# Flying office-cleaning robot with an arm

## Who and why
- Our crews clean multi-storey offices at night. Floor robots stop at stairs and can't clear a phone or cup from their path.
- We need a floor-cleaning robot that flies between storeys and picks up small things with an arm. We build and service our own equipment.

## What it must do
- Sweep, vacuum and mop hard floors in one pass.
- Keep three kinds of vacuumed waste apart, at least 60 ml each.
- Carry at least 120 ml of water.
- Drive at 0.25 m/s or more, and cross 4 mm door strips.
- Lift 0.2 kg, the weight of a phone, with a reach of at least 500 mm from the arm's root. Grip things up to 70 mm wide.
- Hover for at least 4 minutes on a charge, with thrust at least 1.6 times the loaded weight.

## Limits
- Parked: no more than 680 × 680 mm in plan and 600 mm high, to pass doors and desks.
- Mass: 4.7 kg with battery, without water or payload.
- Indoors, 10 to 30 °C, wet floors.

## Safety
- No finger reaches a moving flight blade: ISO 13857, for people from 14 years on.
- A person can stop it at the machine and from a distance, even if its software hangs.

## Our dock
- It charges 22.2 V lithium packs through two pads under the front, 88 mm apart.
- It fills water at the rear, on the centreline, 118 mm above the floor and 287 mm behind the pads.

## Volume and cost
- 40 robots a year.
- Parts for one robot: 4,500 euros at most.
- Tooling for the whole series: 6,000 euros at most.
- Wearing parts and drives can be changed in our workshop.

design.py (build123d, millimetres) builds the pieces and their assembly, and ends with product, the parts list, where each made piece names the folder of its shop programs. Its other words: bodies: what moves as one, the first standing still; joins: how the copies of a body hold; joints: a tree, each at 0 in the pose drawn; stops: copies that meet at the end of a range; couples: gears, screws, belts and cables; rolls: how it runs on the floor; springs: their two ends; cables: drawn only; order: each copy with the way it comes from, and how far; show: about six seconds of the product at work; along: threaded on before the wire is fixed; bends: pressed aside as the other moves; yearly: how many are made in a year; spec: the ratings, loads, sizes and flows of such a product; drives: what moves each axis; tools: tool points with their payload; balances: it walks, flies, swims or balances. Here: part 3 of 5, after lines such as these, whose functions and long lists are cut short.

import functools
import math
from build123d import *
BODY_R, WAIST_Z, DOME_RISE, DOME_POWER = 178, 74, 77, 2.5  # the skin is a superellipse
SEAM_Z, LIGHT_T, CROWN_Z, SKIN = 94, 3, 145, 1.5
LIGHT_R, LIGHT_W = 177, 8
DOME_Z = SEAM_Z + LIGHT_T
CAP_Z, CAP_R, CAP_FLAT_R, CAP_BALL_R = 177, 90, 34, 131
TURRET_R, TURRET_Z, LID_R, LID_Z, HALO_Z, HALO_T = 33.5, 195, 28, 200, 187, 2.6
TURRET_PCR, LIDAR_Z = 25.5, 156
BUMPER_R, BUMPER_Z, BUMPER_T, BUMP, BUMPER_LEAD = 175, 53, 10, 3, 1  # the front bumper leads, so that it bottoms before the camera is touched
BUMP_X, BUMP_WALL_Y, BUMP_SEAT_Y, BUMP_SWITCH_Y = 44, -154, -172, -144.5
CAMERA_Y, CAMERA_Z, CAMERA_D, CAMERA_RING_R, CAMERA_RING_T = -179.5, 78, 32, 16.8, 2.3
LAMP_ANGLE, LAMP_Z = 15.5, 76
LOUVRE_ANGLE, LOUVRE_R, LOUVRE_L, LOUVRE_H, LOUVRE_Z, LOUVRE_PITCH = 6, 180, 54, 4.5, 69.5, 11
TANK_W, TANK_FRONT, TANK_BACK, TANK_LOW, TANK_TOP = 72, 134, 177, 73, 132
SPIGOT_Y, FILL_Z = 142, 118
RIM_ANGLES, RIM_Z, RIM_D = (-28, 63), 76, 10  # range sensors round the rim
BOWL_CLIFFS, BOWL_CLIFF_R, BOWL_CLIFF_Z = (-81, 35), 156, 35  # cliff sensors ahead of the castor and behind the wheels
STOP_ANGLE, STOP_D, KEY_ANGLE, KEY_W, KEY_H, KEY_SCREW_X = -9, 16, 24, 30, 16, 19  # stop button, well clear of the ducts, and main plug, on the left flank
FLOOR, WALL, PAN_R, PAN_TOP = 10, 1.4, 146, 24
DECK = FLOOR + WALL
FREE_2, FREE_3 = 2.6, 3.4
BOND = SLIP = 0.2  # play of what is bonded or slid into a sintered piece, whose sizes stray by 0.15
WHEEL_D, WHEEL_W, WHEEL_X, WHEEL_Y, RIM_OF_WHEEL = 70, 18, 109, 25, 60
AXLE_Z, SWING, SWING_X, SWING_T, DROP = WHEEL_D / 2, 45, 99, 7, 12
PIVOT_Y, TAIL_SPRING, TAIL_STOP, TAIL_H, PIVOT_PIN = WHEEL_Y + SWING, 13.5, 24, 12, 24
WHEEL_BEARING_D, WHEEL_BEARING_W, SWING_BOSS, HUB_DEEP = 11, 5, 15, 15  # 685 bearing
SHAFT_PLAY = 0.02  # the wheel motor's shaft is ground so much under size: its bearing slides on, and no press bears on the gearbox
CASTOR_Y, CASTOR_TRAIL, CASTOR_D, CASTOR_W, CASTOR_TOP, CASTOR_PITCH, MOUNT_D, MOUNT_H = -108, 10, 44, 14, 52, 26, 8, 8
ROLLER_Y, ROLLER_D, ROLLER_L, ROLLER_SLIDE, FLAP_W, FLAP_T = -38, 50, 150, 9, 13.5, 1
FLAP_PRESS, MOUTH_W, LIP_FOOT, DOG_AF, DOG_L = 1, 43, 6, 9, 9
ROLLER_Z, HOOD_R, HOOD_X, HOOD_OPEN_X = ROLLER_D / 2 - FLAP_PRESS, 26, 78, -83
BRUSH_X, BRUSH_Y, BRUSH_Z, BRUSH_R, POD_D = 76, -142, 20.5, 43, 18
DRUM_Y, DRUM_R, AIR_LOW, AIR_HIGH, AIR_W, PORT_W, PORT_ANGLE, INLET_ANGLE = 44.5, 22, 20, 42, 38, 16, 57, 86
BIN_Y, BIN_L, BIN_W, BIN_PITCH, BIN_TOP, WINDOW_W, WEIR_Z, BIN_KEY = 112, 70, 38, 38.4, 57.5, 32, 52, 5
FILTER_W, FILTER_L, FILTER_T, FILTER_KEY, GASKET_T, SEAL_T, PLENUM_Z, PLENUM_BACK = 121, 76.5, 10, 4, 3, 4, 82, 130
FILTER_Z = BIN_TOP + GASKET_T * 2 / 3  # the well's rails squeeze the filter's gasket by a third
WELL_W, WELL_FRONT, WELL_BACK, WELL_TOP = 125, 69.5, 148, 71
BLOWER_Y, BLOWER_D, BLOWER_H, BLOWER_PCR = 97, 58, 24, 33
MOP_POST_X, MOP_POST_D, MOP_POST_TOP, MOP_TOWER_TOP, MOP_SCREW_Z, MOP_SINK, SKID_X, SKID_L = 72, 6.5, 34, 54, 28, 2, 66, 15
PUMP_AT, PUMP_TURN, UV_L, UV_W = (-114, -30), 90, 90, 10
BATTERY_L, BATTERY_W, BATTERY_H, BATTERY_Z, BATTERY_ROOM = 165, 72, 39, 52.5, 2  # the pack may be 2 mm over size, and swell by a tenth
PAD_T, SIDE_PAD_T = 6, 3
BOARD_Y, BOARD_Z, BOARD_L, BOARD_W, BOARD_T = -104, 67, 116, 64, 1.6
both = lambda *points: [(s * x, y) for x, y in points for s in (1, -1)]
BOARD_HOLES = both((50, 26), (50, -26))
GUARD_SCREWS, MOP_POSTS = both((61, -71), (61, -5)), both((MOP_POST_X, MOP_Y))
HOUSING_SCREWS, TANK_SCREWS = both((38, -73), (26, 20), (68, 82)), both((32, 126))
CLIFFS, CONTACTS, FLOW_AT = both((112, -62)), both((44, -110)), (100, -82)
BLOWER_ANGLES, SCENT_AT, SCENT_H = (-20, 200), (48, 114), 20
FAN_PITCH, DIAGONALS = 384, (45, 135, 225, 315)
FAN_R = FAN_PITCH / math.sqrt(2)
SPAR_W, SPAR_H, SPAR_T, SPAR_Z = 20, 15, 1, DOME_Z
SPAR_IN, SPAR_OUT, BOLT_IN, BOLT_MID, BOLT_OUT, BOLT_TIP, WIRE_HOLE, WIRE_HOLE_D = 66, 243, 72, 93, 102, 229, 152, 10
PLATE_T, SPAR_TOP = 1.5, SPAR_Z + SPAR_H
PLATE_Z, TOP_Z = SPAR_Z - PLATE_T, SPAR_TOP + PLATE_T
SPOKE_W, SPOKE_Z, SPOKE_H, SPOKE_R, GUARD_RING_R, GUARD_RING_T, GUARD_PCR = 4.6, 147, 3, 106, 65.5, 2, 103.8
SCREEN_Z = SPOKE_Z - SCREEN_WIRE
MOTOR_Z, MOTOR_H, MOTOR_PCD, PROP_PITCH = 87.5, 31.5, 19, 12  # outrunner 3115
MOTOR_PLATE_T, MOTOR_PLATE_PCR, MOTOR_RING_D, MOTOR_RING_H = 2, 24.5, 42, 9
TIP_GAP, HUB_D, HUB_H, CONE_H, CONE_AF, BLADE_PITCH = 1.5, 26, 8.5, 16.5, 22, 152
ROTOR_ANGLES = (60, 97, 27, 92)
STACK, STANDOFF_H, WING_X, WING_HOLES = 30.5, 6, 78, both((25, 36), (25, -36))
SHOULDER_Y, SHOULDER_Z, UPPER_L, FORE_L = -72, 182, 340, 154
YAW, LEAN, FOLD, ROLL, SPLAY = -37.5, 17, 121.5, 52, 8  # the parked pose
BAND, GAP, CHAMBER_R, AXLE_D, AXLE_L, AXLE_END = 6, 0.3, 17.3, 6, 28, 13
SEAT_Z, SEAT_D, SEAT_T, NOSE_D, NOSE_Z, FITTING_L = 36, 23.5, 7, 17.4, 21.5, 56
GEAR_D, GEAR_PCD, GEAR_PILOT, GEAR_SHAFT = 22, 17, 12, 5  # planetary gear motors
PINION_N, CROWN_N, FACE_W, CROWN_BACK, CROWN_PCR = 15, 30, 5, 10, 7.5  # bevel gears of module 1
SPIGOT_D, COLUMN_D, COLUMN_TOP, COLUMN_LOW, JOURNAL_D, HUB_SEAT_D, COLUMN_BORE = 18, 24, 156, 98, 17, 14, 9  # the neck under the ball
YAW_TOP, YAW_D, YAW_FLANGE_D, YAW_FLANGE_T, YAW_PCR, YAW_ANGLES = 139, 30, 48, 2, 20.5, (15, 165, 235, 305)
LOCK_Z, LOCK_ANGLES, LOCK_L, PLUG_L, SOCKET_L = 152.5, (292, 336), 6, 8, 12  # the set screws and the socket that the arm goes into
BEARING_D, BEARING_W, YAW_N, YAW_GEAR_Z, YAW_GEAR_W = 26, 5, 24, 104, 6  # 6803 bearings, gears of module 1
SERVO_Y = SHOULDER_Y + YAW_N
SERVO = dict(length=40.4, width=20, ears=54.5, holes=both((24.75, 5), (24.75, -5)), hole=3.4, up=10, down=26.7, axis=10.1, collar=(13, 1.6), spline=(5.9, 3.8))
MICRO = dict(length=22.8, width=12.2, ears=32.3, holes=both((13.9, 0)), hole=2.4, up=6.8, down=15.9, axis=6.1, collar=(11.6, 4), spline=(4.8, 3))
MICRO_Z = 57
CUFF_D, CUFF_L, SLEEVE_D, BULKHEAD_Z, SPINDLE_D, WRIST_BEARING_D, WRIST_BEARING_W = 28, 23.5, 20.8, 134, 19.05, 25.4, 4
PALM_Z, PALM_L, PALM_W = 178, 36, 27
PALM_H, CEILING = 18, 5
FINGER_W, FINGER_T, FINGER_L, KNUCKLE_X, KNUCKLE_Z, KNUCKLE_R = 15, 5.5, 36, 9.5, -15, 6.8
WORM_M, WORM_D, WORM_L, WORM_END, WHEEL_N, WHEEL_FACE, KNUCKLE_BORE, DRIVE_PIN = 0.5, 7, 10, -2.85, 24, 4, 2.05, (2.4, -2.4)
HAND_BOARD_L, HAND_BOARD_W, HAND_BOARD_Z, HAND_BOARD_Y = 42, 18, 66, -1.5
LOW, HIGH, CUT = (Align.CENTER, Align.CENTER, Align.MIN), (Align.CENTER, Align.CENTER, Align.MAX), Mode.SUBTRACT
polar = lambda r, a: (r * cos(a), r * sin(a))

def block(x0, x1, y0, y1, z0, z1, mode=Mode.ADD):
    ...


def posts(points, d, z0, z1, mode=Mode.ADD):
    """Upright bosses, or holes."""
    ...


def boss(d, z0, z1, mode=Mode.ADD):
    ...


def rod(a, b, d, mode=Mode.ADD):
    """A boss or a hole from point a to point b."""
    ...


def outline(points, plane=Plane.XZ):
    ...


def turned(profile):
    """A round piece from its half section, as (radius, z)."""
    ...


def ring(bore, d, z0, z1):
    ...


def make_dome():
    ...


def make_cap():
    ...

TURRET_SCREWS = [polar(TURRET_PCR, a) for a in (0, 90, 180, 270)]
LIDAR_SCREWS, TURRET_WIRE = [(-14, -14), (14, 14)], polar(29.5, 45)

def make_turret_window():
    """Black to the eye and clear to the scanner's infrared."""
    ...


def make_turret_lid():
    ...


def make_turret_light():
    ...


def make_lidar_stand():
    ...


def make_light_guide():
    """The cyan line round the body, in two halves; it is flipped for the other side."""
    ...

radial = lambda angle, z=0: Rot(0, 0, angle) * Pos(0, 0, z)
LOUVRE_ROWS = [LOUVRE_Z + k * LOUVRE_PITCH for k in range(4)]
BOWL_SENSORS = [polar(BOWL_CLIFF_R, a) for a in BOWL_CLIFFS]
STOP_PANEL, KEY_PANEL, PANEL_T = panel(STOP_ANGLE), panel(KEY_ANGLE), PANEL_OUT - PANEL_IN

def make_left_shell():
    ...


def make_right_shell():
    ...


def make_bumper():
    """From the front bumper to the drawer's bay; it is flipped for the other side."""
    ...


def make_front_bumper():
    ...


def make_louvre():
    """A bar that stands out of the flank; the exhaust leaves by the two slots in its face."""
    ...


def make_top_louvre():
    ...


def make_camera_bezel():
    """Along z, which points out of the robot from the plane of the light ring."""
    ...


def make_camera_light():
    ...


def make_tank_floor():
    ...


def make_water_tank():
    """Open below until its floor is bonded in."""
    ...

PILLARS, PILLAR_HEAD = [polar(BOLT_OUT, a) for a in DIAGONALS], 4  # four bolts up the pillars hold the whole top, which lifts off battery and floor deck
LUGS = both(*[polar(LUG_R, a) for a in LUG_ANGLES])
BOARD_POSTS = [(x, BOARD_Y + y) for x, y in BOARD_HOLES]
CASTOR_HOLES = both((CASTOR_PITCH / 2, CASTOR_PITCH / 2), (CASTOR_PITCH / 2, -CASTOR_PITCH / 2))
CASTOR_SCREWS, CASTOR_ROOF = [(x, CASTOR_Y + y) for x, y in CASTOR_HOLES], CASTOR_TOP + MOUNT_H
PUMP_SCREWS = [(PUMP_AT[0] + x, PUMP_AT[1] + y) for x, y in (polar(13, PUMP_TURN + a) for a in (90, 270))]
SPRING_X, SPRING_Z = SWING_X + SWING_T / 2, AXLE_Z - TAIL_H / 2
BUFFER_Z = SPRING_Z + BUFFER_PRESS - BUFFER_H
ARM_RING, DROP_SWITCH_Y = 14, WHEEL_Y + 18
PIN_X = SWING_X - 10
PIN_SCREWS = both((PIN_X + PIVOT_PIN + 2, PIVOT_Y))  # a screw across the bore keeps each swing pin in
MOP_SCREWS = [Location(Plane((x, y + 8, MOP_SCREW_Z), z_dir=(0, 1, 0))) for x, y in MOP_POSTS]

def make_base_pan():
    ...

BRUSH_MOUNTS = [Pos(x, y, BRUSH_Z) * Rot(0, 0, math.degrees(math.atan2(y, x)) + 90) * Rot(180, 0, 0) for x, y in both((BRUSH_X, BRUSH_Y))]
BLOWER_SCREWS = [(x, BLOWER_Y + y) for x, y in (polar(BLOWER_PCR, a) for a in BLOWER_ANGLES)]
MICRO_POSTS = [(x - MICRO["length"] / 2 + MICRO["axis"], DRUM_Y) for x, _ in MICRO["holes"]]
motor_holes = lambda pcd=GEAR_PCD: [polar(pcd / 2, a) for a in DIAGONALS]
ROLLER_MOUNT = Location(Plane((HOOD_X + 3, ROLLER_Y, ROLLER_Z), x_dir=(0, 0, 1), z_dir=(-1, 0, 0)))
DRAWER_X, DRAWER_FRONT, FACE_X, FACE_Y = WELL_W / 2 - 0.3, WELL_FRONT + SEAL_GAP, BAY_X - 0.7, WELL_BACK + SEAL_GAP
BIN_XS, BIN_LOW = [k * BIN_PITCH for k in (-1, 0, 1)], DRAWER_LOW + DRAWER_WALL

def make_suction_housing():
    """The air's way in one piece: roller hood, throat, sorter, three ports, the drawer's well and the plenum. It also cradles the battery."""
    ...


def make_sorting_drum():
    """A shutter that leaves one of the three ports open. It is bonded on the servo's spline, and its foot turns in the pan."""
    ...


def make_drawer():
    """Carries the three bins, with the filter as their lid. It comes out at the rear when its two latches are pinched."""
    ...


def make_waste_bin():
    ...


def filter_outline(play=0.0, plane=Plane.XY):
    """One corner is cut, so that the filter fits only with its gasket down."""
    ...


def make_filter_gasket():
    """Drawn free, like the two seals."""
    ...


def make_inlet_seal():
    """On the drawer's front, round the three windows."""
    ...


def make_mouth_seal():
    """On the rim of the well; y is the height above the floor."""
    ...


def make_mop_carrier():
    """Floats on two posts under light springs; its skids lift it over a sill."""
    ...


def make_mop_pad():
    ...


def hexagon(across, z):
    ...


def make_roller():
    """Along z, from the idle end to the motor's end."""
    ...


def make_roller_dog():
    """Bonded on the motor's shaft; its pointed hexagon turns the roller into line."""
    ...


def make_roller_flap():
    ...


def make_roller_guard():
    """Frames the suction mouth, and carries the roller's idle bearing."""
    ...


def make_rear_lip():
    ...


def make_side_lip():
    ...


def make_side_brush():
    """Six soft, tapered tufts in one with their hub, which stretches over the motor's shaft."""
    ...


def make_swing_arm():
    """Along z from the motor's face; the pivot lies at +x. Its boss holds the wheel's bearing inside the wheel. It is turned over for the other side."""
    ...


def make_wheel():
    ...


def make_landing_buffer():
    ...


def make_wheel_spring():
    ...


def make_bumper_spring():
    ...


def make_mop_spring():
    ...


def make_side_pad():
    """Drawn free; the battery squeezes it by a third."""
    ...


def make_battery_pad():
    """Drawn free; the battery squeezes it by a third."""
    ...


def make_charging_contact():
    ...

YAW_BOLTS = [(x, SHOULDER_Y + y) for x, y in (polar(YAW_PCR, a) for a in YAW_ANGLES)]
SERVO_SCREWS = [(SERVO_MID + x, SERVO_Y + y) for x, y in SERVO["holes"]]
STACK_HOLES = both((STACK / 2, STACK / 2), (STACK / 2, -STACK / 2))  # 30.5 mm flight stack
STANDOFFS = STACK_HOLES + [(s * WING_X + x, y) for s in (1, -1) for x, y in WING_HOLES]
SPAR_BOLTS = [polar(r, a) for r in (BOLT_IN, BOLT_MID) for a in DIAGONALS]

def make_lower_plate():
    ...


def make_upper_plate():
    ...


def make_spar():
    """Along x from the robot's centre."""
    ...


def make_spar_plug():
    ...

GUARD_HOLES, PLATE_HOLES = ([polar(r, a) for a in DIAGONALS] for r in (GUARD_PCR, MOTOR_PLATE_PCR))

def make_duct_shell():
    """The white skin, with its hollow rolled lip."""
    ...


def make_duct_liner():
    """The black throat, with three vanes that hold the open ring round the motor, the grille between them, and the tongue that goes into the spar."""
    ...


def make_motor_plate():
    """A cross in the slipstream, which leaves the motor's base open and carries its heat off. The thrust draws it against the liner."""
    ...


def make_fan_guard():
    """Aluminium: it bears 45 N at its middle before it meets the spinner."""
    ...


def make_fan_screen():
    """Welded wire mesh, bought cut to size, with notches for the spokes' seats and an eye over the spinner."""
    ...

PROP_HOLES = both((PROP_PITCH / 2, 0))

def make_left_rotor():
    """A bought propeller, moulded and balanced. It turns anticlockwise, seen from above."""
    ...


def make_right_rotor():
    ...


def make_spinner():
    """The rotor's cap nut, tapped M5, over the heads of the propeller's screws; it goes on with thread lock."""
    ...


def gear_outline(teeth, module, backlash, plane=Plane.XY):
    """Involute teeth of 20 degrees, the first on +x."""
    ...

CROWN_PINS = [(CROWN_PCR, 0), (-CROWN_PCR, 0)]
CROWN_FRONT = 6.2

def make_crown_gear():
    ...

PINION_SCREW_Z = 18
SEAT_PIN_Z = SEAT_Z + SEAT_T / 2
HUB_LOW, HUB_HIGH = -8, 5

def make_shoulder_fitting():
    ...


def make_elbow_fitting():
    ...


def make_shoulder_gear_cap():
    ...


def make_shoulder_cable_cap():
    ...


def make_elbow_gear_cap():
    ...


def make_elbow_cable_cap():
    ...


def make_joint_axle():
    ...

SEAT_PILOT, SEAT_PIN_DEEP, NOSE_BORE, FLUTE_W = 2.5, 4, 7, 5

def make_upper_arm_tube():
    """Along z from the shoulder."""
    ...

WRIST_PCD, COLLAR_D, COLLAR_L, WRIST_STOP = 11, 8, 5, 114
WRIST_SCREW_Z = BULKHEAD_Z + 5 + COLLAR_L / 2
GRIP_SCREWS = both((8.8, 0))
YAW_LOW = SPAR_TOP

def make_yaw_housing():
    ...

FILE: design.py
SOCKET_Z, FLAT_X, SET_Z, JOURNAL_FIT = YAW_TOP + 3, 6.4, YAW_GEAR_Z - 3, JOURNAL_D - 0.02  # slides into both bearings, whose outer rings are tight
COLUMN = [(HUB_SEAT_D / 2 - 0.42, COLUMN_LOW), (HUB_SEAT_D / 2 - 0.02, COLUMN_LOW + 0.4), (HUB_SEAT_D / 2 - 0.02, YAW_LOW + 0.3), (JOURNAL_D / 2 - 0.4, YAW_LOW + 0.3), (JOURNAL_FIT / 2, YAW_LOW + 0.7), (JOURNAL_FIT / 2, YAW_TOP),
          (9.8, YAW_TOP), (9.8, YAW_TOP + 0.8), (COLUMN_D / 2, YAW_TOP + 0.8), (COLUMN_D / 2, COLUMN_TOP)]
COLUMN_SOCKET = [(SPIGOT_D / 2 + 0.4, COLUMN_TOP), (SPIGOT_D / 2, COLUMN_TOP - 0.4), (SPIGOT_D / 2, SOCKET_Z), (COLUMN_BORE / 2, SOCKET_Z)]

def make_yaw_column():
    with BuildPart() as column:
        revolve(outline([(COLUMN_BORE / 2, COLUMN_LOW), *COLUMN, *COLUMN_SOCKET]), Axis.Z)
        block(FLAT_X, 9, -6, 6, COLUMN_LOW, YAW_GEAR_Z, CUT)
        for a in LOCK_ANGLES:
            rod((0, 0, LOCK_Z), (*polar(COLUMN_D, a), LOCK_Z), 3, CUT)
    return column.part


GEAR_HUB_D, GEAR_NOSE_D, BACKLASH = 21, 19.5, 0.1


def make_column_gear():
    with BuildPart() as gear:
        extrude(gear_outline(YAW_N, 1, BACKLASH, Plane.XY.offset(YAW_GEAR_Z)), YAW_GEAR_W)
        boss(GEAR_HUB_D, COLUMN_LOW, YAW_GEAR_Z)
        boss(GEAR_NOSE_D, YAW_GEAR_Z + YAW_GEAR_W, YAW_LOW)
        boss(HUB_SEAT_D, COLUMN_LOW, YAW_LOW, CUT)
        rod((0, 0, SET_Z), (12, 0, SET_Z), 3, CUT)
    return gear.part


SERVO_GEAR_W, SPLINE_DEEP, SPLINE_N, SPLINE_ROOT = 4.5, 3, 25, 5.4  # the 25-tooth spline of standard servos
spline = lambda play: [polar((d + play) / 2, 360 * (k + j / 2) / SPLINE_N) for k in range(SPLINE_N) for j, d in enumerate((SERVO["spline"][0], SPLINE_ROOT))]
SPLINE_SOCKET = spline(0.06)


def make_servo_gear():
    with BuildPart() as gear:
        extrude(gear_outline(YAW_N, 1, BACKLASH), SERVO_GEAR_W)
        extrude(outline(SPLINE_SOCKET, Plane.XY), SPLINE_DEEP, mode=CUT)
        boss(FREE_3, 0, SERVO_GEAR_W, CUT)
    return gear.part


# ---- Bought parts, to their catalogue sizes
@functools.cache
def make_screw(d, length, head="cap"):
    across, high = {"cap": ({1.6: 3, 2: 3.8, 2.5: 4.5, 3: 5.5}.get(d), d), "button": (5.7, 1.65), "pan": (1.9 * d, 0.83 * d), "set": (d, 0)}[head]
    tip, point = (0.2 * d, 0.8 * d) if head == "pan" else (0.78 * d, 0.12 * d)
    crown = {"cap": [(across / 2, 0.9 * high), (0.45 * across, high)], "button": [(across / 2, 0.4), (1.3, high)], "pan": [(across / 2, 0.55 * high), (0.33 * across, high)], "set": []}[head]
    with BuildPart() as screw:
        revolve(outline([(0, -length), (tip / 2, -length), (d / 2, point - length), (d / 2, 0), *([(across / 2, 0)] if crown else []), *crown, (0, high)]), Axis.Z)
        with BuildSketch(Plane.XY.offset(high)):
            if head == "pan":
                Rectangle(0.9 * d, 0.22 * d)
                Rectangle(0.22 * d, 0.9 * d)
            else:
                RegularPolygon({"cap": 0.42, "button": 0.33, "set": 0.25}[head] * d, 6, major_radius=False)
        extrude(amount=-0.55 * (high or d), mode=CUT)
    return screw.part


def make_hexagon(high, collar=0.0):
    """An M3 nut or standoff."""
    with BuildPart() as nut:
        with BuildSketch():
            RegularPolygon(2.75, 6, major_radius=False)
        extrude(amount=high)
        if collar:
            boss(5.2, high, high + collar)
        boss(3, 0, high + collar, CUT)
    return nut.part


def make_pin(d, length):
    return turned([(0, 0), (0.4 * d, 0), (d / 2, d / 10), (d / 2, length - d / 10), (0.4 * d, length), (0, length)])


def make_bush(bore, d, length, flange):
    """The flange stands on z = 0."""
    return turned([(bore / 2 + 0.02, 1 - length), (d / 2 - 0.4, 1 - length), (d / 2, 1.4 - length), (d / 2, 0), (flange / 2, 0), (flange / 2, 1), (bore / 2 + 0.02, 1)])


def make_socket():
    with BuildPart() as socket:
        boss(COLUMN_BORE - BOND, SOCKET_Z - SOCKET_L, SOCKET_Z)
        boss(6.1, SOCKET_Z - 6.5, SOCKET_Z, CUT)
    return socket.part


def make_plug():
    with BuildPart() as plug:
        boss(COLUMN_BORE - BOND, SOCKET_Z + 1, SOCKET_Z + 1 + PLUG_L)
        boss(6, SOCKET_Z - 5.5, SOCKET_Z + 1)
    return plug.part


def make_stop_button():
    """The panel's face lies on z = 0."""
    r = STOP_D / 2
    return turned([(0, -26), (r - 1, -26), (r - 1, -13), (r, -13), (r, 0), (r + 2, 0), (r + 2, 3), (6, 3), (6, 7), (12, 8), (12, 12), (7, 15), (0, 15.5)])


def make_stop_nut():
    with BuildPart() as nut:
        extrude(hexagon(STOP_D + 3, 0), 3)
        boss(STOP_D, 0, 3, CUT)
    return nut.part


def make_main_socket():
    with BuildPart() as socket:
        block(-KEY_W / 2, KEY_W / 2, -KEY_H / 2, KEY_H / 2, -20, 0)
        block(-KEY_SCREW_X - 3, KEY_SCREW_X + 3, -KEY_H / 2, KEY_H / 2, -PANEL_T - 2, -PANEL_T)
        block(2 - KEY_W / 2, KEY_W / 2 - 2, 2 - KEY_H / 2, KEY_H / 2 - 2, -12, 0, CUT)
        posts(both((KEY_SCREW_X, 0)), FREE_2, -PANEL_T - 2, 0, CUT)
    return socket.part


def make_main_plug():
    """Bridges the socket's two poles; pulled, it parts the battery from everything."""
    with BuildPart() as plug:
        block(2 - KEY_W / 2, KEY_W / 2 - 2, 1.98 - KEY_H / 2, KEY_H / 2 - 1.98, -12, 8)  # its contacts grip
        block(-KEY_W / 2, KEY_W / 2, -KEY_H / 2, KEY_H / 2, 8, 11)
    return plug.part


def make_filter():
    with BuildPart() as panel:
        extrude(filter_outline(), FILTER_T)
        chamfer(panel.edges().group_by(Axis.Z)[-1].sort_by(Axis.Y)[0], 1.5)  # leads it under the well's rails
    return panel.part


def make_rubber_mount():
    with BuildPart() as mount:
        boss(MOUNT_D, 0, MOUNT_H)
        boss(3, -4, 0)
        boss(3, MOUNT_H - 4, MOUNT_H, CUT)
    return mount.part


def make_collar():
    with BuildPart() as collar:
        add(ring(3.04, COLLAR_D, -COLLAR_L / 2, COLLAR_L / 2))
        rod((0, 0, 0), (COLLAR_D, 0, 0), 3, CUT)
    return collar.part


def make_gear_motor(d, gearbox, can, pilot, holes, shaft):
    with BuildPart() as motor:
        revolve(outline([(0, -gearbox - can), (d / 2 - 1, -gearbox - can), (d / 2 - 0.1, 1 - gearbox - can), (d / 2 - 0.1, -gearbox), (d / 2, -gearbox), (d / 2, 0), (pilot / 2, 0), (pilot / 2, 1.8), (0, 1.8)]), Axis.Z)
        posts(holes, 2, -4, 0, CUT)
        boss(shaft + 0.1, -4, 2, CUT)
    return motor.part


def make_shaft(d, length, flat, tapped=0):
    with BuildPart() as shaft:
        boss(d, -3.5, length)
        block(d / 2 - 0.5, d, -d, d, length - flat, length, CUT)
        if tapped:
            boss(3, length - tapped, length, CUT)
    return shaft.part


def make_micro_motor(encoder):
    """N20."""
    with BuildPart() as motor:
        block(-6, 6, -5, 5, -9, 0)
        with BuildSketch(Plane.XY.offset(-9)):
            Circle(6)
            Rectangle(13, 10, mode=Mode.INTERSECT)
        extrude(amount=-15)
        boss(4, 0, 0.8)
        boss(7.6 if encoder else 5, -32 if encoder else -26, -24)
        if encoder:
            block(-6, 6, -5, 5, -27, -26)
        boss(3.06, -4, 1, CUT)
        posts(both((4.5, 0)), 1.6, -2.2, 0, CUT)
    return motor.part


def make_servo(size):
    """The ears' underside lies on z = 0, the output on the z axis, the case's longer end at -x."""
    mid = size["axis"] - size["length"] / 2
    with BuildPart() as case:
        block(size["axis"] - size["length"], size["axis"], -size["width"] / 2, size["width"] / 2, -size["down"], size["up"])
        fillet(case.edges().filter_by(Axis.Z), 1)
        block(mid - size["ears"] / 2, mid + size["ears"] / 2, -size["width"] / 2, size["width"] / 2, 0, 2.5)
        posts([(mid + x, y) for x, y in size["holes"]], size["hole"], 0, 2.5, CUT)
        boss(size["collar"][0], size["up"], size["up"] + size["collar"][1])
        boss(size["spline"][0] + 0.1, size["up"] - 2, size["up"] + 5, CUT)
    return case.part


def make_servo_output(size, tapped=0):
    top = size["up"] + size["collar"][1] + size["spline"][1]
    with BuildPart() as output:
        boss(size["spline"][0], size["up"] - 1.9, top - (size["spline"][1] if tapped else 0))
        if tapped:
            extrude(outline(spline(-0.01), Plane.XY.offset(top)), -size["spline"][1])
            boss(3, top - tapped, top, CUT)
    return output.part


LIFT_D = 37.3  # bell diameter
LIFT_H = 30  # height from the base to the bell's hub
LIFT_BOSS = MOTOR_H - LIFT_H  # the propeller's seat stands so far above it
LIFT_BASE = 32.1  # base diameter
LIFT_STATOR = 31  # stator diameter, the first two digits of the code
LIFT_STACK = 15  # stator height, the last digits of the code
LIFT_SHAFT = 5  # propeller shaft diameter
LIFT_STUD = 16  # shaft length above the propeller's seat
LIFT_SEAT = 18  # diameter of the propeller's seat
LIFT_PROPS = PROP_HOLES  # places [x, y] of tapped holes for propeller screws
LIFT_PROPM = 3  # thread of those holes
LIFT_MX = 19  # mounting holes' spacing across x, through the centre
LIFT_MY = 19  # mounting holes' spacing across y, through the centre
LIFT_MS = 3  # thread of the mounting holes
LIFT_DEEP = 4  # most that a screw may enter the base


def make_lift_base():
    with BuildPart() as base:
        with BuildSketch():
            Circle(LIFT_BASE / 2)
            with PolarLocations(LIFT_BASE / 2, 4, 45):
                Circle(LIFT_BASE * 0.17, mode=Mode.SUBTRACT)  # open between the four arms
        extrude(amount=LIFT_DEEP)
        fillet(base.edges().filter_by(Axis.Z), 0.5)
        with Locations((0, 0, (LIFT_H - 3) / 2)):
            Cylinder(LIFT_STATOR * 0.2, LIFT_H - 3)  # bearing tube that carries the stator
        with Locations((LIFT_MX / 2, 0), (-LIFT_MX / 2, 0), (0, LIFT_MY / 2), (0, -LIFT_MY / 2)):
            Cylinder(LIFT_MS / 2, 3 * LIFT_DEEP, mode=Mode.SUBTRACT)
        Cylinder(LIFT_STATOR * 0.1 + 0.1, 3 * LIFT_H, mode=Mode.SUBTRACT)
    return base.part


def make_lift_windings():
    with BuildPart() as stator:
        with Locations((0, 0, (LIFT_DEEP + LIFT_H - 2.6) / 2)):
            Cylinder(LIFT_STATOR / 2, LIFT_STACK)  # the steel teeth's tips
            Cylinder(LIFT_STATOR / 2 - 1, LIFT_H - 3.4 - LIFT_DEEP)  # the coils stand out above and below
            Cylinder(LIFT_STATOR * 0.2, LIFT_H, mode=Mode.SUBTRACT)
            with PolarLocations(LIFT_STATOR * 0.42, 12):
                Box(LIFT_STATOR * 0.3, LIFT_STATOR * 0.04, LIFT_H, mode=Mode.SUBTRACT)  # between 12 coils
    return stator.part


def make_lift_bell():
    with BuildPart() as bell:
        with BuildSketch(Plane.XY.offset(LIFT_DEEP + 0.5)):
            Circle(LIFT_D / 2)
            Circle(LIFT_STATOR / 2 + 0.25, mode=Mode.SUBTRACT)  # steel ring with its magnets
        extrude(amount=LIFT_H - LIFT_DEEP - 1.5)
        with BuildSketch(Plane.XY.offset(LIFT_H - 2.5)):
            Circle(LIFT_D / 2)
            with PolarLocations((LIFT_SEAT + LIFT_STATOR) / 4 + 0.3, 6, 30):
                RectangleRounded((LIFT_STATOR - LIFT_SEAT) / 2 - 0.6, LIFT_STATOR * 0.22, LIFT_STATOR * 0.04, mode=Mode.SUBTRACT)  # air windows between six spokes
        extrude(amount=1.5)
        chamfer(bell.edges().group_by(Axis.Z)[-1].sort_by(SortBy.LENGTH)[-1], 0.6)
        boss(LIFT_SEAT, LIFT_H - 2.5, LIFT_H + LIFT_BOSS)
        posts(LIFT_PROPS, LIFT_PROPM, LIFT_H - 2.5, LIFT_H + LIFT_BOSS, CUT)
        with Locations((0, 0, LIFT_H / 2)):
            Cylinder(LIFT_STATOR * 0.1, LIFT_H - 1)  # shaft in the bearings
        boss(LIFT_SHAFT, MOTOR_H, MOTOR_H + LIFT_STUD)
        chamfer(bell.edges().group_by(Axis.Z)[-1], LIFT_SHAFT * 0.1)
    return bell.part


def make_case(length, width, high, holes=(), edge=1.0):
    with BuildPart() as case:
        with BuildSketch():
            RectangleRounded(length, width, edge)
        extrude(amount=high)
        if holes:
            posts(holes, 3.2, 0, high, CUT)
    return case.part


def make_module(length, width, holes, parts):
    """A bought board with its larger parts, each as (x, y, length, width, height)."""
    with BuildPart() as module:
        add(make_case(length, width, BOARD_T, holes, 2))
        for x, y, a, b, high in parts:
            block(x - a / 2, x + a / 2, y - b / 2, y + b / 2, BOARD_T, BOARD_T + high)
    return module.part


def make_range_sensor():
    """It looks along +z, through its hole in the wall."""
    return turned([(0, -5), (RIM_D / 2 + 1.5, -5), (RIM_D / 2 + 1.5, 0), (RIM_D / 2, 0), (RIM_D / 2, WALL), (0, WALL)])


def make_lamp():
    with BuildPart() as lamp:
        boss(5.8, 0, 1)
        boss(5, 1, 6.1)
        with Locations((0, 0, 6.1)):
            Sphere(2.5)
        block(-1.5, 1.5, -0.25, 0.25, -4, 0)
    return lamp.part


def make_camera():
    with BuildPart() as camera:
        block(-9.5, 9.5, -9.5, 9.5, -19, -13)
        boss(14, -13, -4)
    return camera.part


def make_lidar_base():
    with BuildPart() as base:
        add(make_case(38.6, 38.6, 18, edge=4))
        posts(LIDAR_SCREWS, 2.5, 0, 5, CUT)
        boss(8.1, 12, 18, CUT)
    return base.part


def make_lidar_head():
    with BuildPart() as head:
        boss(35, 18.5, 39)
        boss(8, 12.1, 19)
        for y in (-6, 6):
            rod((13, y, 35), (19, y, 35), 6, CUT)
    return head.part


def make_blower():
    """It draws through its underside and blows toward +x."""
    with BuildPart() as blower:
        boss(BLOWER_D, 0, BLOWER_H)
        block(0, 36, 5, 23, 4, 20)
        ears = [(x, y - BLOWER_Y) for x, y in BLOWER_SCREWS]
        posts(ears, 10, 0, 3)
        posts(ears, FREE_3, 0, 3, CUT)
        boss(BLOWER_D - 3, 1.5, 17, CUT)
        block(0, 36, 6.5, 21.5, 5.5, 17, CUT)
        boss(26, 0, 2, CUT)
        boss(5.1, 17, 22, CUT)
    return blower.part


def make_impeller():
    with BuildPart() as impeller:
        boss(46, 14, 16)
        boss(5, 8, 21.9)
        with PolarLocations(16, 9):
            with Locations((0, 0, 3)):
                Box(14, 1, 11, rotation=(0, 0, 35), align=LOW)
    return impeller.part


def make_pump():
    with BuildPart() as pump:
        add(make_case(12, 34, 2, [(0, 13), (0, -13)], 3))
        boss(17, 2, 40)
        posts([(-4.5, 0), (4.5, 0)], 3.2, 40, 46)
    return pump.part


def make_uv_lamp():
    with BuildPart() as lamp:
        add(make_case(UV_L + 6, UV_W + 4, 5))
        block(0.2 - UV_L / 2, UV_L / 2 - 0.2, 0.2 - UV_W / 2, UV_W / 2 - 0.2, -1, 0)  # quartz window
    return lamp.part


def make_castor_plate():
    with BuildPart() as plate:
        add(make_case(CASTOR_PITCH + 9, CASTOR_PITCH + 9, 4, edge=4))
        posts(CASTOR_HOLES, 3, 0, 4, CUT)
        boss(8.1, 0, 4, CUT)
    return plate.part


def make_castor_fork():
    axle, crown, half = CASTOR_D / 2, CASTOR_D + 1, CASTOR_W / 2 + 2.2
    with BuildPart() as fork:
        boss(8, crown, CASTOR_TOP - 0.1)
        boss(22, crown, CASTOR_TOP - 4.05)
        extrude(outline([(-6, crown + 2), (CASTOR_TRAIL - 5, axle - 3), (CASTOR_TRAIL + 5, axle - 3), (10, crown + 2)], Plane.YZ), half, both=True)
        block(2 - half, half - 2, -20, 40, 0, crown, CUT)
        rod((-half, CASTOR_TRAIL, axle), (half, CASTOR_TRAIL, axle), 4)
    return fork.part


def make_tyre(bore, d, width, edge):
    with BuildPart() as tyre:
        add(ring(bore, d, 0, width))
        fillet(tyre.edges().sort_by(SortBy.LENGTH).filter_by(GeomType.CIRCLE)[-2:], edge)
    return tyre.part


def make_fill_valve():
    return turned([(1, -7), (4, -7), (5.5, -WALL - 0.6), (5.5, -WALL), (5, -WALL), (5, 0), (7, 0), (7, 1.5), (2.5, 1.5)])


# ---- Boards
FLOOR_PLUGS = {"right wheel": (-36, 26), "pump": (-22, 26), "sorter": (-11, 26), "UV-C": (0, 26), "blower": (11, 26), "roller": (22, 26), "left wheel": (36, 26),
               "supply": (-53, 9), "right brush": (-53, -12), "link": (53, 9), "left brush": (53, -12),
               "right sensors": (-36, -26), "arm": (-14, -26), "yaw": (2, -26), "lamp": (18, -26), "left sensors": (36, -26), "cleaning supply": (42, 17), "arm supply": (27, -13)}
POWER_L, POWER_W, POWER_X = 82, 84, -68
POWER_HOLES = [(x - WING_X - POWER_X, y) for x, y in WING_HOLES]
POWER_PLUGS = {"battery": (-10, 33), "arm": (-24, 29.5), "cleaning": (26, 29.5), "floor": (-24, -2), "vision": (23, -2),
               "charge": (1.75, 24), "stop": (-3, 3), "fans": (5, 3), "link": (0, -19), "remote": (-10, -35)}
SWITCH_W, SWITCH_H, RECEIVER_AT = 50, 13, (-37, -63)
HAND_PLUGS = {"bus": (0, 17.5), "motors": (0, -17.5)}


def make_floor_board():
    return make_case(BOARD_L, BOARD_W, BOARD_T, BOARD_HOLES, 3)


def make_power_board():
    return make_case(POWER_L, POWER_W, BOARD_T, POWER_HOLES, 3)


def make_hand_board():
    return make_case(HAND_BOARD_W, HAND_BOARD_L, 1)


# ---- Where things stand
HERE, OVER = Location(), Rot(180, 0, 0)
at = lambda place, *point: [round(v, 4) for v in (place * Pos(*point)).position]
way = lambda place, *vector: [round(v, 6) for v in (place * Pos(*vector)).position - place.position]
facing = lambda origin, z, x=None: Location(Plane(origin, x_dir=x, z_dir=z))
up = lambda points, z, place=HERE: [place * Pos(x, y, z) for x, y in points]
down = lambda points, z, place=HERE: [place * Pos(x, y, z) * OVER for x, y in points]
SIDES = (1, -1)  # left, right

SPARS = [radial(a, SPAR_Z + SPAR_H / 2) for a in DIAGONALS]
FANS = [Rot(0, 0, a) * Pos(FAN_R, 0, 0) for a in DIAGONALS]
STATORS = [f * Pos(0, 0, MOTOR_Z) * Rot(0, 0, 45) for f in FANS]
ROTORS = [Pos(*polar(FAN_R, a), MOTOR_Z) * Rot(0, 0, turn) for a, turn in zip(DIAGONALS, ROTOR_ANGLES)]
SWINGS = [facing((s * SWING_X, WHEEL_Y, AXLE_Z), (s, 0, 0), (0, 1, 0)) for s in SIDES]
ROLLER = ROLLER_MOUNT * Pos(0, 0, HOOD_X + 3 + ROLLER_L / 2) * OVER
FLAPS = [ROLLER * Rot(0, 0, a) * Pos(ROLLER_D / 2 - FLAP_W, FLAP_T / 2, 0) * Rot(90, 0, 0) for a in DIAGONALS]
IDLER = facing((-ROLLER_L / 2 - 2, ROLLER_Y, ROLLER_Z), (1, 0, 0))
BRUSHES = [Pos(x, y, 0) * Rot(0, 0, turn) for (x, y), turn in zip(both((BRUSH_X, BRUSH_Y)), (-52, 10))]
SORTER = Pos(0, DRUM_Y, MICRO_Z) * OVER
BLOWER, PUMP = Pos(0, BLOWER_Y, PLENUM_Z), Pos(*PUMP_AT, FLOOR + 10) * Rot(0, 0, PUMP_TURN)
FLOOR_LIPS = [facing((0, ROLLER_Y + MOUTH_W / 2, 0), (1, 0, 0), (0, 1, 0)), *(facing((s * (ROLLER_L / 2 + 2), ROLLER_Y, 0), (0, -s, 0), (s, 0, 0)) for s in SIDES)]
SIDE_PADS = [facing((s * x, y, BATTERY_Z + 7), (s * u, v, 0), (0, 0, 1)) for s in SIDES for x, y, u, v in
             ((28.5, BATTERY_W / 2 + BATTERY_ROOM, 0, -1), (52, -BATTERY_W / 2 - BATTERY_ROOM, 0, 1), (BATTERY_L / 2 + BATTERY_ROOM, -25, -1, 0))]
CLIFF_SENSORS = down(CLIFFS, DECK) + down([(s * x, y) for s in SIDES for x, y in BOWL_SENSORS], BOWL_CLIFF_Z)
WHEEL_BEARINGS = [s * Pos(0, 0, SWING_BOSS - WHEEL_BEARING_W) for s in SWINGS]
CAMERA = facing((0, CAMERA_Y, CAMERA_Z), (0, -1, 0), (1, 0, 0))
BUMP_PINS = [facing((s * BUMP_X, BUMP_WALL_Y, BUMPER_Z), (0, 1, 0), (1, 0, 0)) for s in SIDES]
outward = lambda r, angle, z: facing((*polar(r, angle), z), (*polar(1, angle), 0))
mirrored = lambda *angles: [a if s > 0 else 180 - a for s in SIDES for a in angles]
RIMS = [outward(BODY_R - WALL - 0.3, a, RIM_Z) for a in mirrored(*RIM_ANGLES)]
LAMP = outward(BODY_R - WALL - 1.1, LAMP_ANGLE - 90, LAMP_Z)
LOUVRES = [radial(a, z) for a in mirrored(LOUVRE_ANGLE) for z in LOUVRE_ROWS[:3]]
GUIDE_LEDS = [facing((*polar(LIGHT_R - LIGHT_W - 0.05, a), SEAM_Z + 1.2), (*polar(-1, a), 0), (0, 0, 1)) for a in mirrored(72)]
BOARDS_Z = SPAR_TOP + STANDOFF_H
VISION = Pos(WING_X, 0, BOARDS_Z)

BASE = Pos(0, SHOULDER_Y, 0)
COLUMN_AT = BASE * Rot(0, 0, YAW)
SERVO_AT = Pos(0, SERVO_Y, PLATE_Z - 2.5) * Rot(0, 0, 180)
SERVO_GEAR_Z = SERVO["up"] + SERVO["collar"][1] + SERVO["spline"][1] - SPLINE_DEEP
SERVO_TURN = SERVO_AT * Rot(0, 0, -YAW + 180 / YAW_N)
SHOULDER = COLUMN_AT * Pos(0, 0, SHOULDER_Z)
UPPER = SHOULDER * Rot(LEAN, 0, 0)
FITTINGS = [UPPER * Rot(0, 180, 0), UPPER * Pos(0, 0, UPPER_L)]  # shoulder, elbow
FORE = FITTINGS[1] * Rot(FOLD - 180, 0, 0)
FORKS = [SHOULDER * Rot(0, 0, 180), FORE]
BENT = [LEAN + 180, FOLD - 180]  # from each fitting to its fork, about their x
RATIO = CROWN_N / PINION_N
SEATS = [f * Pos(0, 0, -SEAT_Z - SEAT_T) for f in FITTINGS]
PINIONS = [f * OVER * Rot(0, 0, 180 / PINION_N - RATIO * bent) for f, bent in zip(FITTINGS, BENT)]
CROWNS = [f * facing((0, 0, 0), (1, 0, 0), (0, 0, -1)) for f in FORKS]
HAND = FORE * Pos(0, 0, -PALM_Z) * Rot(0, 0, ROLL)
COLLAR = HAND * Pos(0, 0, PALM_Z - WRIST_SCREW_Z)
WRIST_MOTOR = FORE * Pos(0, 0, -BULKHEAD_Z) * OVER
GRIP_MOTOR = HAND * Pos(0, 0, -CEILING) * OVER
FINGERS = [HAND * Rot(0, 0, a) * Pos(KNUCKLE_X, 0, KNUCKLE_Z) * Rot(0, -SPLAY, 0) for a in (0, 180)]
PIN_ANGLE = math.degrees(math.atan2(DRIVE_PIN[1], DRIVE_PIN[0]))
WORM_WHEELS = [f * Rot(90, 0, 0) * Rot(0, 0, PIN_ANGLE) * flip * Rot(0, 0, -90 / WHEEL_N) for f, flip in zip(FINGERS, (HERE, OVER))]
WORM_TURN = WHEEL_N * SPLAY - 87
WORM = HAND * Pos(0, 0, KNUCKLE_Z) * Rot(0, 0, WORM_TURN)

# Gear motors, as (gearbox, motor with its brake and encoder)
SHOULDER_MOTOR, ELBOW_MOTOR, WHEEL_MOTOR, ROLLER_MOTOR, WRIST_DRIVE = (37, 70), (27, 64), (22, 40), (14, 32), (18, 26)
gear_motor = lambda size: make_gear_motor(GEAR_D, *size, GEAR_PILOT, motor_holes(), GEAR_SHAFT)
ARM_SHAFT, WHEEL_SHAFT = SEAT_Z + SEAT_T - 11, WHEEL_X - SWING_X + HUB_DEEP

# Small parts that go in along their own z
PLACES = {
    "Guide LED": [*GUIDE_LEDS, facing((*polar(TURRET_R - 2.2, 45), HALO_Z - 3), (*polar(-1, 45), 0), (0, 0, 1))],
    "Bumper washer": BUMP_PINS,
    "Louvre": LOUVRES,
    "Rim sensor": RIMS,
    "Joint bush": [f * facing((x, 0, 0), (s, 0, 0)) for f in FITTINGS for x, s in ((HUB_HIGH, 1), (HUB_LOW, -1))],
    "Shaft bush": [*(f * Pos(0, 0, -NOSE_Z) for f in FITTINGS), IDLER],
    "Seat pin": [f * facing((s * (SEAT_D / 2 - SEAT_PIN_DEEP + 0.1), 0, -SEAT_PIN_Z), (s, 0, 0)) for f in FITTINGS for s in SIDES],
    "Shell screw": up(LUGS, PAN_TOP + 2),
    "Housing screw": down(HOUSING_SCREWS, FLOOR),
    "Guard insert": down(GUARD_SCREWS, FLOOR),
    "Door screw": down(GUARD_SCREWS, FLOOR - 2),
    "Mop screw": MOP_SCREWS,
    "Plate screw": [p for f in FANS for p in down(PLATE_HOLES, MOTOR_Z - MOTOR_PLATE_T, f)],
    "Propeller screw": [p for r in ROTORS for p in up(PROP_HOLES, MOTOR_H + HUB_H, r)],
    "Unit screw": up(BLOWER_SCREWS + TANK_SCREWS, PLENUM_Z + 3) + up(PUMP_SCREWS, FLOOR + 12) + up(BOARD_POSTS, BOARD_Z + BOARD_T) + up(PIN_SCREWS, AXLE_Z + 6),
    "Sorter screw": up(MICRO_POSTS, MICRO_Z),
    "Small screw": [p * Pos(0, 0, 0.8) for p in BUMP_PINS] + up(GRIP_SCREWS, 1, GRIP_MOTOR) + down(both((KEY_SCREW_X, 0)), -PANEL_T - 2, KEY_PANEL),
    "Guard screw": [p for f in FANS for p in up(GUARD_HOLES, SPOKE_Z + SPOKE_H, f)],
    "Turret screw": up(TURRET_SCREWS, CAP_Z + 2),
    "Collar set screw": [COLLAR * facing((5, 0, 0), (1, 0, 0))],
    "LiDAR screw": down(LIDAR_SCREWS, LIDAR_Z - 2),
    "Gear motor screw": [p for m in SWINGS + SEATS for p in up(motor_holes(), SEAT_T, m)],
    "Roller motor screw": up(motor_holes(), 3, ROLLER_MOUNT),
    "Wrist motor screw": up(both((WRIST_PCD / 2, 0)), 2, WRIST_MOTOR),
    "Micro motor screw": [p for m, z in ((BRUSH_MOUNTS[0], 1.5), (BRUSH_MOUNTS[1], 1.5), (GRIP_MOTOR, 1)) for p in up(both((4.5, 0)), z, m)],
    "Lift motor screw": [p for f in FANS for p in down(motor_holes(MOTOR_PCD), MOTOR_Z - MOTOR_PLATE_T, f)],
    "Board screw": up(STANDOFFS, BOARDS_Z + BOARD_T) + up(CASTOR_SCREWS, CASTOR_ROOF + 2.5),
    "Servo bolt": down(SERVO_SCREWS, PLATE_Z - 2.5),  # the play in their holes sets the gears' mesh
    "Dome screw": up(SPAR_BOLTS[:4], CROWN_Z + 2),
    "Hub screw": [*(s * Pos(0, 0, WHEEL_SHAFT + 2) for s in SWINGS), SERVO_TURN * Pos(0, 0, SERVO_GEAR_Z + SERVO_GEAR_W)],
    "Axle screw": [p for c in CROWNS for p in (c * Pos(0, 0, AXLE_END + 2.5), c * OVER * Pos(0, 0, AXLE_L - AXLE_END + 0.8))],
    "Axle washer": [c * OVER * Pos(0, 0, AXLE_L - AXLE_END) for c in CROWNS],
    "Frame bolt": down(SPAR_BOLTS[:4], PLATE_Z) + up(SPAR_BOLTS[4:], TOP_Z) + up(YAW_BOLTS, TOP_Z + YAW_FLANGE_T) + down(PILLARS, PLATE_Z - PILLAR_HEAD),
    "Duct bolt": [f * Pos(BOLT_TIP - FAN_R, 0, SPAR_TOP) for f in FANS],
    "Column screw": [COLUMN_AT * outward(COLUMN_D / 2, a, LOCK_Z) for a in LOCK_ANGLES],
    "Lock nut": down(YAW_BOLTS, PLATE_Z) + [f * Pos(BOLT_TIP - FAN_R, 0, SPAR_Z) * OVER for f in FANS] + up(SERVO_SCREWS, SPAR_Z) + down(SPAR_BOLTS[4:], PLATE_Z),
    "Pinion set screw": [p * facing((5, 0, PINION_SCREW_Z), (1, 0, 0)) for p in PINIONS],
    "Gear set screw": [COLUMN_AT * facing((FLAT_X + 4, 0, SET_Z), (1, 0, 0))],
}

if __name__ == "__main__":
    copies = lambda piece, places: [place * piece for place in places]

    tapping, small_tapping = make_screw(2.9, 9.5, "pan"), make_screw(2.2, 6.5, "pan")
    assembly = Compound(children=[
        HERE * make_base_pan(),  # Base pan-1
        HERE * make_left_shell(),  # Left shell-1
        HERE * make_right_shell(),  # Right shell-1
        HERE * make_dome(),  # Dome-1
        HERE * make_cap(),  # Cap-1
        HERE * make_turret_window(),  # Turret window-1
        HERE * make_turret_lid(),  # Turret lid-1
        HERE * make_turret_light(),  # Turret light-1
        HERE * make_lidar_stand(),  # LiDAR stand-1
        Pos(0, 0, LIDAR_Z) * make_lidar_base(),  # LiDAR base-1
        Pos(0, 0, LIDAR_Z) * make_lidar_head(),  # LiDAR head-1
        *copies(make_light_guide(), [Pos(0, 0, SEAM_Z), Pos(0, 0, DOME_Z) * Rot(0, 180, 0)]),  # Light guide
        *copies(make_case(3, 6, 3, edge=0.5), PLACES["Guide LED"]),  # Guide LED
        *copies(make_bumper(), [HERE, Pos(0, 0, 2 * BUMPER_Z) * Rot(0, 180, 0)]),  # Bumper
        HERE * make_front_bumper(),  # Front bumper-1
        *copies(make_bumper_spring(), [p * Pos(0, 0, BUMP_SEAT_Y - BUMP_WALL_Y) for p in BUMP_PINS]),  # Bumper spring
        *copies(ring(2.7, 8, 0, 0.8), PLACES["Bumper washer"]),  # Bumper washer
        *copies(make_case(8, 5, 6, edge=0.5), up(both((BUMP_X, BUMP_SWITCH_Y)), BUMPER_Z - 6)),  # Bumper switch
        *copies(make_louvre(), PLACES["Louvre"]),  # Louvre
        *copies(make_top_louvre(), [Rot(0, 0, a) for a in mirrored(LOUVRE_ANGLE)]),  # Top louvre
        CAMERA * make_camera_bezel(),  # Camera bezel-1
        CAMERA * make_camera_light(),  # Camera light-1
        CAMERA * make_camera(),  # Camera-1
        CAMERA * turned([(0, -0.5), (14, -0.5), (14, 1), (0, 1)]),  # Camera window-1
        LAMP * make_lamp(),  # Status lamp-1
        *copies(make_range_sensor(), PLACES["Rim sensor"]),  # Rim sensor
        *copies(make_range_sensor(), CLIFF_SENSORS),  # Cliff sensor
        STOP_PANEL * make_stop_button(),  # Stop button-1
        STOP_PANEL * Pos(0, 0, -PANEL_T - 3) * make_stop_nut(),  # Stop button nut-1
        KEY_PANEL * make_main_socket(),  # Main socket-1
        KEY_PANEL * make_main_plug(),  # Main plug-1
        Pos(*FLOW_AT, DECK) * OVER * make_range_sensor(),  # Landing sensor-1
        *copies(make_charging_contact(), up(CONTACTS, FLOOR - 0.5)),  # Charging contact
        HERE * make_water_tank(),  # Water tank-1
        HERE * make_tank_floor(),  # Tank floor-1
        facing((0, TANK_BACK, FILL_Z), (0, 1, 0)) * make_fill_valve(),  # Fill valve-1
        PUMP * make_pump(),  # Pump-1
        Pos(0, 0, DECK) * make_uv_lamp(),  # UV-C lamp-1
        HERE * make_suction_housing(),  # Suction housing-1
        Pos(0, DRUM_Y, 0) * make_sorting_drum(),  # Sorting drum-1
        SORTER * make_servo(MICRO),  # Sorter servo-1
        SORTER * make_servo_output(MICRO),  # Sorter servo output-1
        HERE * make_drawer(),  # Drawer-1
        facing((0, DRAWER_FRONT, (AIR_LOW + AIR_HIGH) / 2), (0, -1, 0), (1, 0, 0)) * make_inlet_seal(),  # Inlet seal-1
        facing((0, WELL_BACK, 0), (0, 1, 0), (-1, 0, 0)) * make_mouth_seal(),  # Mouth seal-1
        *copies(make_waste_bin(), up([(x, BIN_Y) for x in BIN_XS], 0)),  # Waste bin
        Pos(0, BIN_Y, FILTER_Z) * make_filter(),  # HEPA filter-1
        Pos(0, BIN_Y, FILTER_Z - GASKET_T) * make_filter_gasket(),  # Filter gasket-1
        BLOWER * make_blower(),  # Blower-1
        BLOWER * make_impeller(),  # Blower impeller-1
        Pos(*SCENT_AT, PLENUM_Z) * ring(8, 16, 0, SCENT_H),  # Scent cartridge-1
        HERE * make_mop_carrier(),  # Mop carrier-1
        *copies(make_mop_spring(), up(MOP_POSTS, MOP_POST_TOP)),  # Mop spring
        HERE * make_mop_pad(),  # Mop pad-1
        ROLLER * make_roller(),  # Roller-1
        *copies(make_roller_flap(), FLAPS),  # Roller flap
        HERE * make_roller_guard(),  # Roller guard-1
        FLOOR_LIPS[0] * make_rear_lip(),  # Rear lip-1
        *copies(make_side_lip(), FLOOR_LIPS[1:]),  # Side lip
        ROLLER_MOUNT * Pos(0, 0, 5.5) * make_roller_dog(),  # Roller dog-1
        IDLER * Pos(0, 0, -5) * make_pin(5, 16),  # Roller pin-1
        ROLLER_MOUNT * gear_motor(ROLLER_MOTOR),  # Roller motor-1
        ROLLER_MOUNT * make_shaft(GEAR_SHAFT, 14, 11),  # Roller motor shaft-1
        *copies(make_side_brush(), BRUSHES),  # Side brush
        *copies(make_micro_motor(False), BRUSH_MOUNTS),  # Brush motor
        *copies(make_shaft(3, 10, 8), [b * Pos(0, 0, BRUSH_Z) * OVER for b in BRUSHES]),  # Brush motor shaft
        *copies(make_swing_arm(), SWINGS),  # Swing arm
        *copies(make_pin(4, PIVOT_PIN), [s * Pos(SWING, 0, PIN_X - SWING_X) for s in SWINGS]),  # Swing pin
        *copies(make_landing_buffer(), up(both((SPRING_X, PIVOT_Y + TAIL_STOP)), BUFFER_Z)),  # Landing buffer
        *copies(ring(7, WHEEL_BEARING_D, 0, WHEEL_BEARING_W), WHEEL_BEARINGS),  # Wheel bearing outer ring
        *copies(ring(GEAR_SHAFT, 6.9, 0, WHEEL_BEARING_W), WHEEL_BEARINGS),  # Wheel bearing inner ring
        *copies(make_wheel_spring(), up(both((SPRING_X, PIVOT_Y + TAIL_SPRING)), DECK)),  # Wheel spring
        *copies(gear_motor(WHEEL_MOTOR), SWINGS),  # Wheel motor
        *copies(make_shaft(GEAR_SHAFT - SHAFT_PLAY, WHEEL_SHAFT, 10, 8), SWINGS),  # Wheel motor shaft
        *copies(make_wheel(), [s * Pos(0, 0, WHEEL_X - SWING_X) for s in SWINGS]),  # Wheel
        *copies(make_tyre(RIM_OF_WHEEL, WHEEL_D, WHEEL_W, 2.5), [s * Pos(0, 0, WHEEL_X - SWING_X) for s in SWINGS]),  # Tyre
        *copies(make_case(5, 8, 6, edge=0.5), up(both((SPRING_X, DROP_SWITCH_Y)), DECK)),  # Drop switch
        Pos(0, CASTOR_Y, CASTOR_TOP - 4) * make_castor_plate(),  # Castor plate-1
        Pos(0, CASTOR_Y, 0) * make_castor_fork(),  # Castor fork-1
        facing((-CASTOR_W / 2, CASTOR_Y + CASTOR_TRAIL, CASTOR_D / 2), (1, 0, 0)) * make_tyre(4.1, CASTOR_D, CASTOR_W, 5),  # Castor wheel-1
        *copies(make_rubber_mount(), up(CASTOR_SCREWS, CASTOR_TOP)),  # Castor mount
        Pos(0, 0, BATTERY_Z) * make_case(BATTERY_L, BATTERY_W, BATTERY_H, edge=3),  # Battery-1
        *copies(make_battery_pad(), up(both((54, 0)), PLATE_Z - PAD_T)),  # Battery pad
        *copies(make_side_pad(), SIDE_PADS),  # Side pad
        Pos(0, 0, SPAR_Z) * make_case(SWITCH_W, SWITCH_W, SWITCH_H, edge=3),  # Fan switch-1
        Pos(*RECEIVER_AT, TOP_Z) * make_case(20, 12, 6),  # Stop receiver-1
        Pos(0, BOARD_Y, BOARD_Z) * make_floor_board(),  # Floor board-1
        Pos(POWER_X, 0, BOARDS_Z) * make_power_board(),  # Power board-1
        VISION * make_module(58, 82, WING_HOLES, [(-3, 0, 40, 44, 11), (0, 35, 30, 10, 7), (0, -35, 30, 10, 7)]),  # Vision computer-1
        Pos(0, 0, BOARDS_Z) * make_module(37, 37, STACK_HOLES, [(0, 0, 14, 14, 2), (0, 15, 16, 5, 3), (0, -15, 16, 5, 3), (15, 0, 5, 16, 3), (-15, 0, 5, 16, 3)]),  # Flight controller-1
        Pos(0, 0, PLATE_Z) * make_lower_plate(),  # Lower plate-1
        Pos(0, 0, SPAR_TOP) * make_upper_plate(),  # Upper plate-1
        *copies(make_spar(), SPARS),  # Spar
        *copies(make_spar_plug(), SPARS),  # Spar plug
        *copies(make_case(32, 16, 6), [radial(a, SPAR_TOP) * Pos(126, 0, 0) for a in DIAGONALS]),  # Speed controller
        *copies(make_duct_liner(), FANS),  # Duct liner
        *copies(make_duct_shell(), FANS),  # Duct shell
        *copies(make_fan_guard(), [f * Pos(0, 0, SPOKE_Z) for f in FANS]),  # Fan guard
        *copies(make_fan_screen(), [f * Pos(0, 0, SCREEN_Z) for f in FANS]),  # Fan screen
        *copies(make_motor_plate(), [f * Pos(0, 0, MOTOR_Z - MOTOR_PLATE_T) for f in FANS]),  # Motor plate
        *copies(make_lift_base(), STATORS),  # Lift motor base
        *copies(make_lift_windings(), STATORS),  # Lift motor windings
        *copies(make_lift_bell(), ROTORS),  # Lift motor bell
        *copies(make_left_rotor(), [r * Pos(0, 0, MOTOR_H) for r in ROTORS[::2]]),  # Left rotor
        *copies(make_right_rotor(), [r * Pos(0, 0, MOTOR_H) for r in ROTORS[1::2]]),  # Right rotor
        *copies(make_spinner(), [r * Pos(0, 0, MOTOR_H + HUB_H) for r in ROTORS]),  # Spinner
        BASE * make_yaw_housing(),  # Yaw housing-1
        *copies(ring(22, BEARING_D, 0, BEARING_W), [BASE * Pos(0, 0, z) for z in (YAW_LOW, YAW_TOP - BEARING_W)]),  # Yaw bearing outer ring
        *copies(ring(JOURNAL_D, 21.9, 0, BEARING_W), [BASE * Pos(0, 0, z) for z in (YAW_LOW, YAW_TOP - BEARING_W)]),  # Yaw bearing inner ring
        COLUMN_AT * make_yaw_column(),  # Yaw column-1
        COLUMN_AT * make_column_gear(),  # Column gear-1
        COLUMN_AT * make_socket(),  # Arm socket-1
        COLUMN_AT * make_plug(),  # Arm plug-1
        SERVO_AT * make_servo(SERVO),  # Yaw servo-1
        SERVO_TURN * make_servo_output(SERVO, 6),  # Yaw servo output-1
        SERVO_TURN * Pos(0, 0, SERVO_GEAR_Z) * make_servo_gear(),  # Servo gear-1
        FORKS[0] * make_shoulder_gear_cap(),  # Shoulder gear cap-1
        FORKS[0] * make_shoulder_cable_cap(),  # Shoulder cable cap-1
        FITTINGS[0] * make_shoulder_fitting(),  # Shoulder fitting-1
        UPPER * make_upper_arm_tube(),  # Upper arm tube-1
        FITTINGS[1] * make_elbow_fitting(),  # Elbow fitting-1
        FORE * make_elbow_gear_cap(),  # Elbow gear cap-1
        FORE * make_elbow_cable_cap(),  # Elbow cable cap-1
        *copies(make_crown_gear(), CROWNS),  # Crown gear
        *copies(make_pin(3, 8), [p for c in CROWNS for p in up(CROWN_PINS, CROWN_FRONT + 0.2, c)]),  # Crown pin
        *copies(make_joint_axle(), [c * Pos(0, 0, AXLE_END - AXLE_L / 2) for c in CROWNS]),  # Joint axle
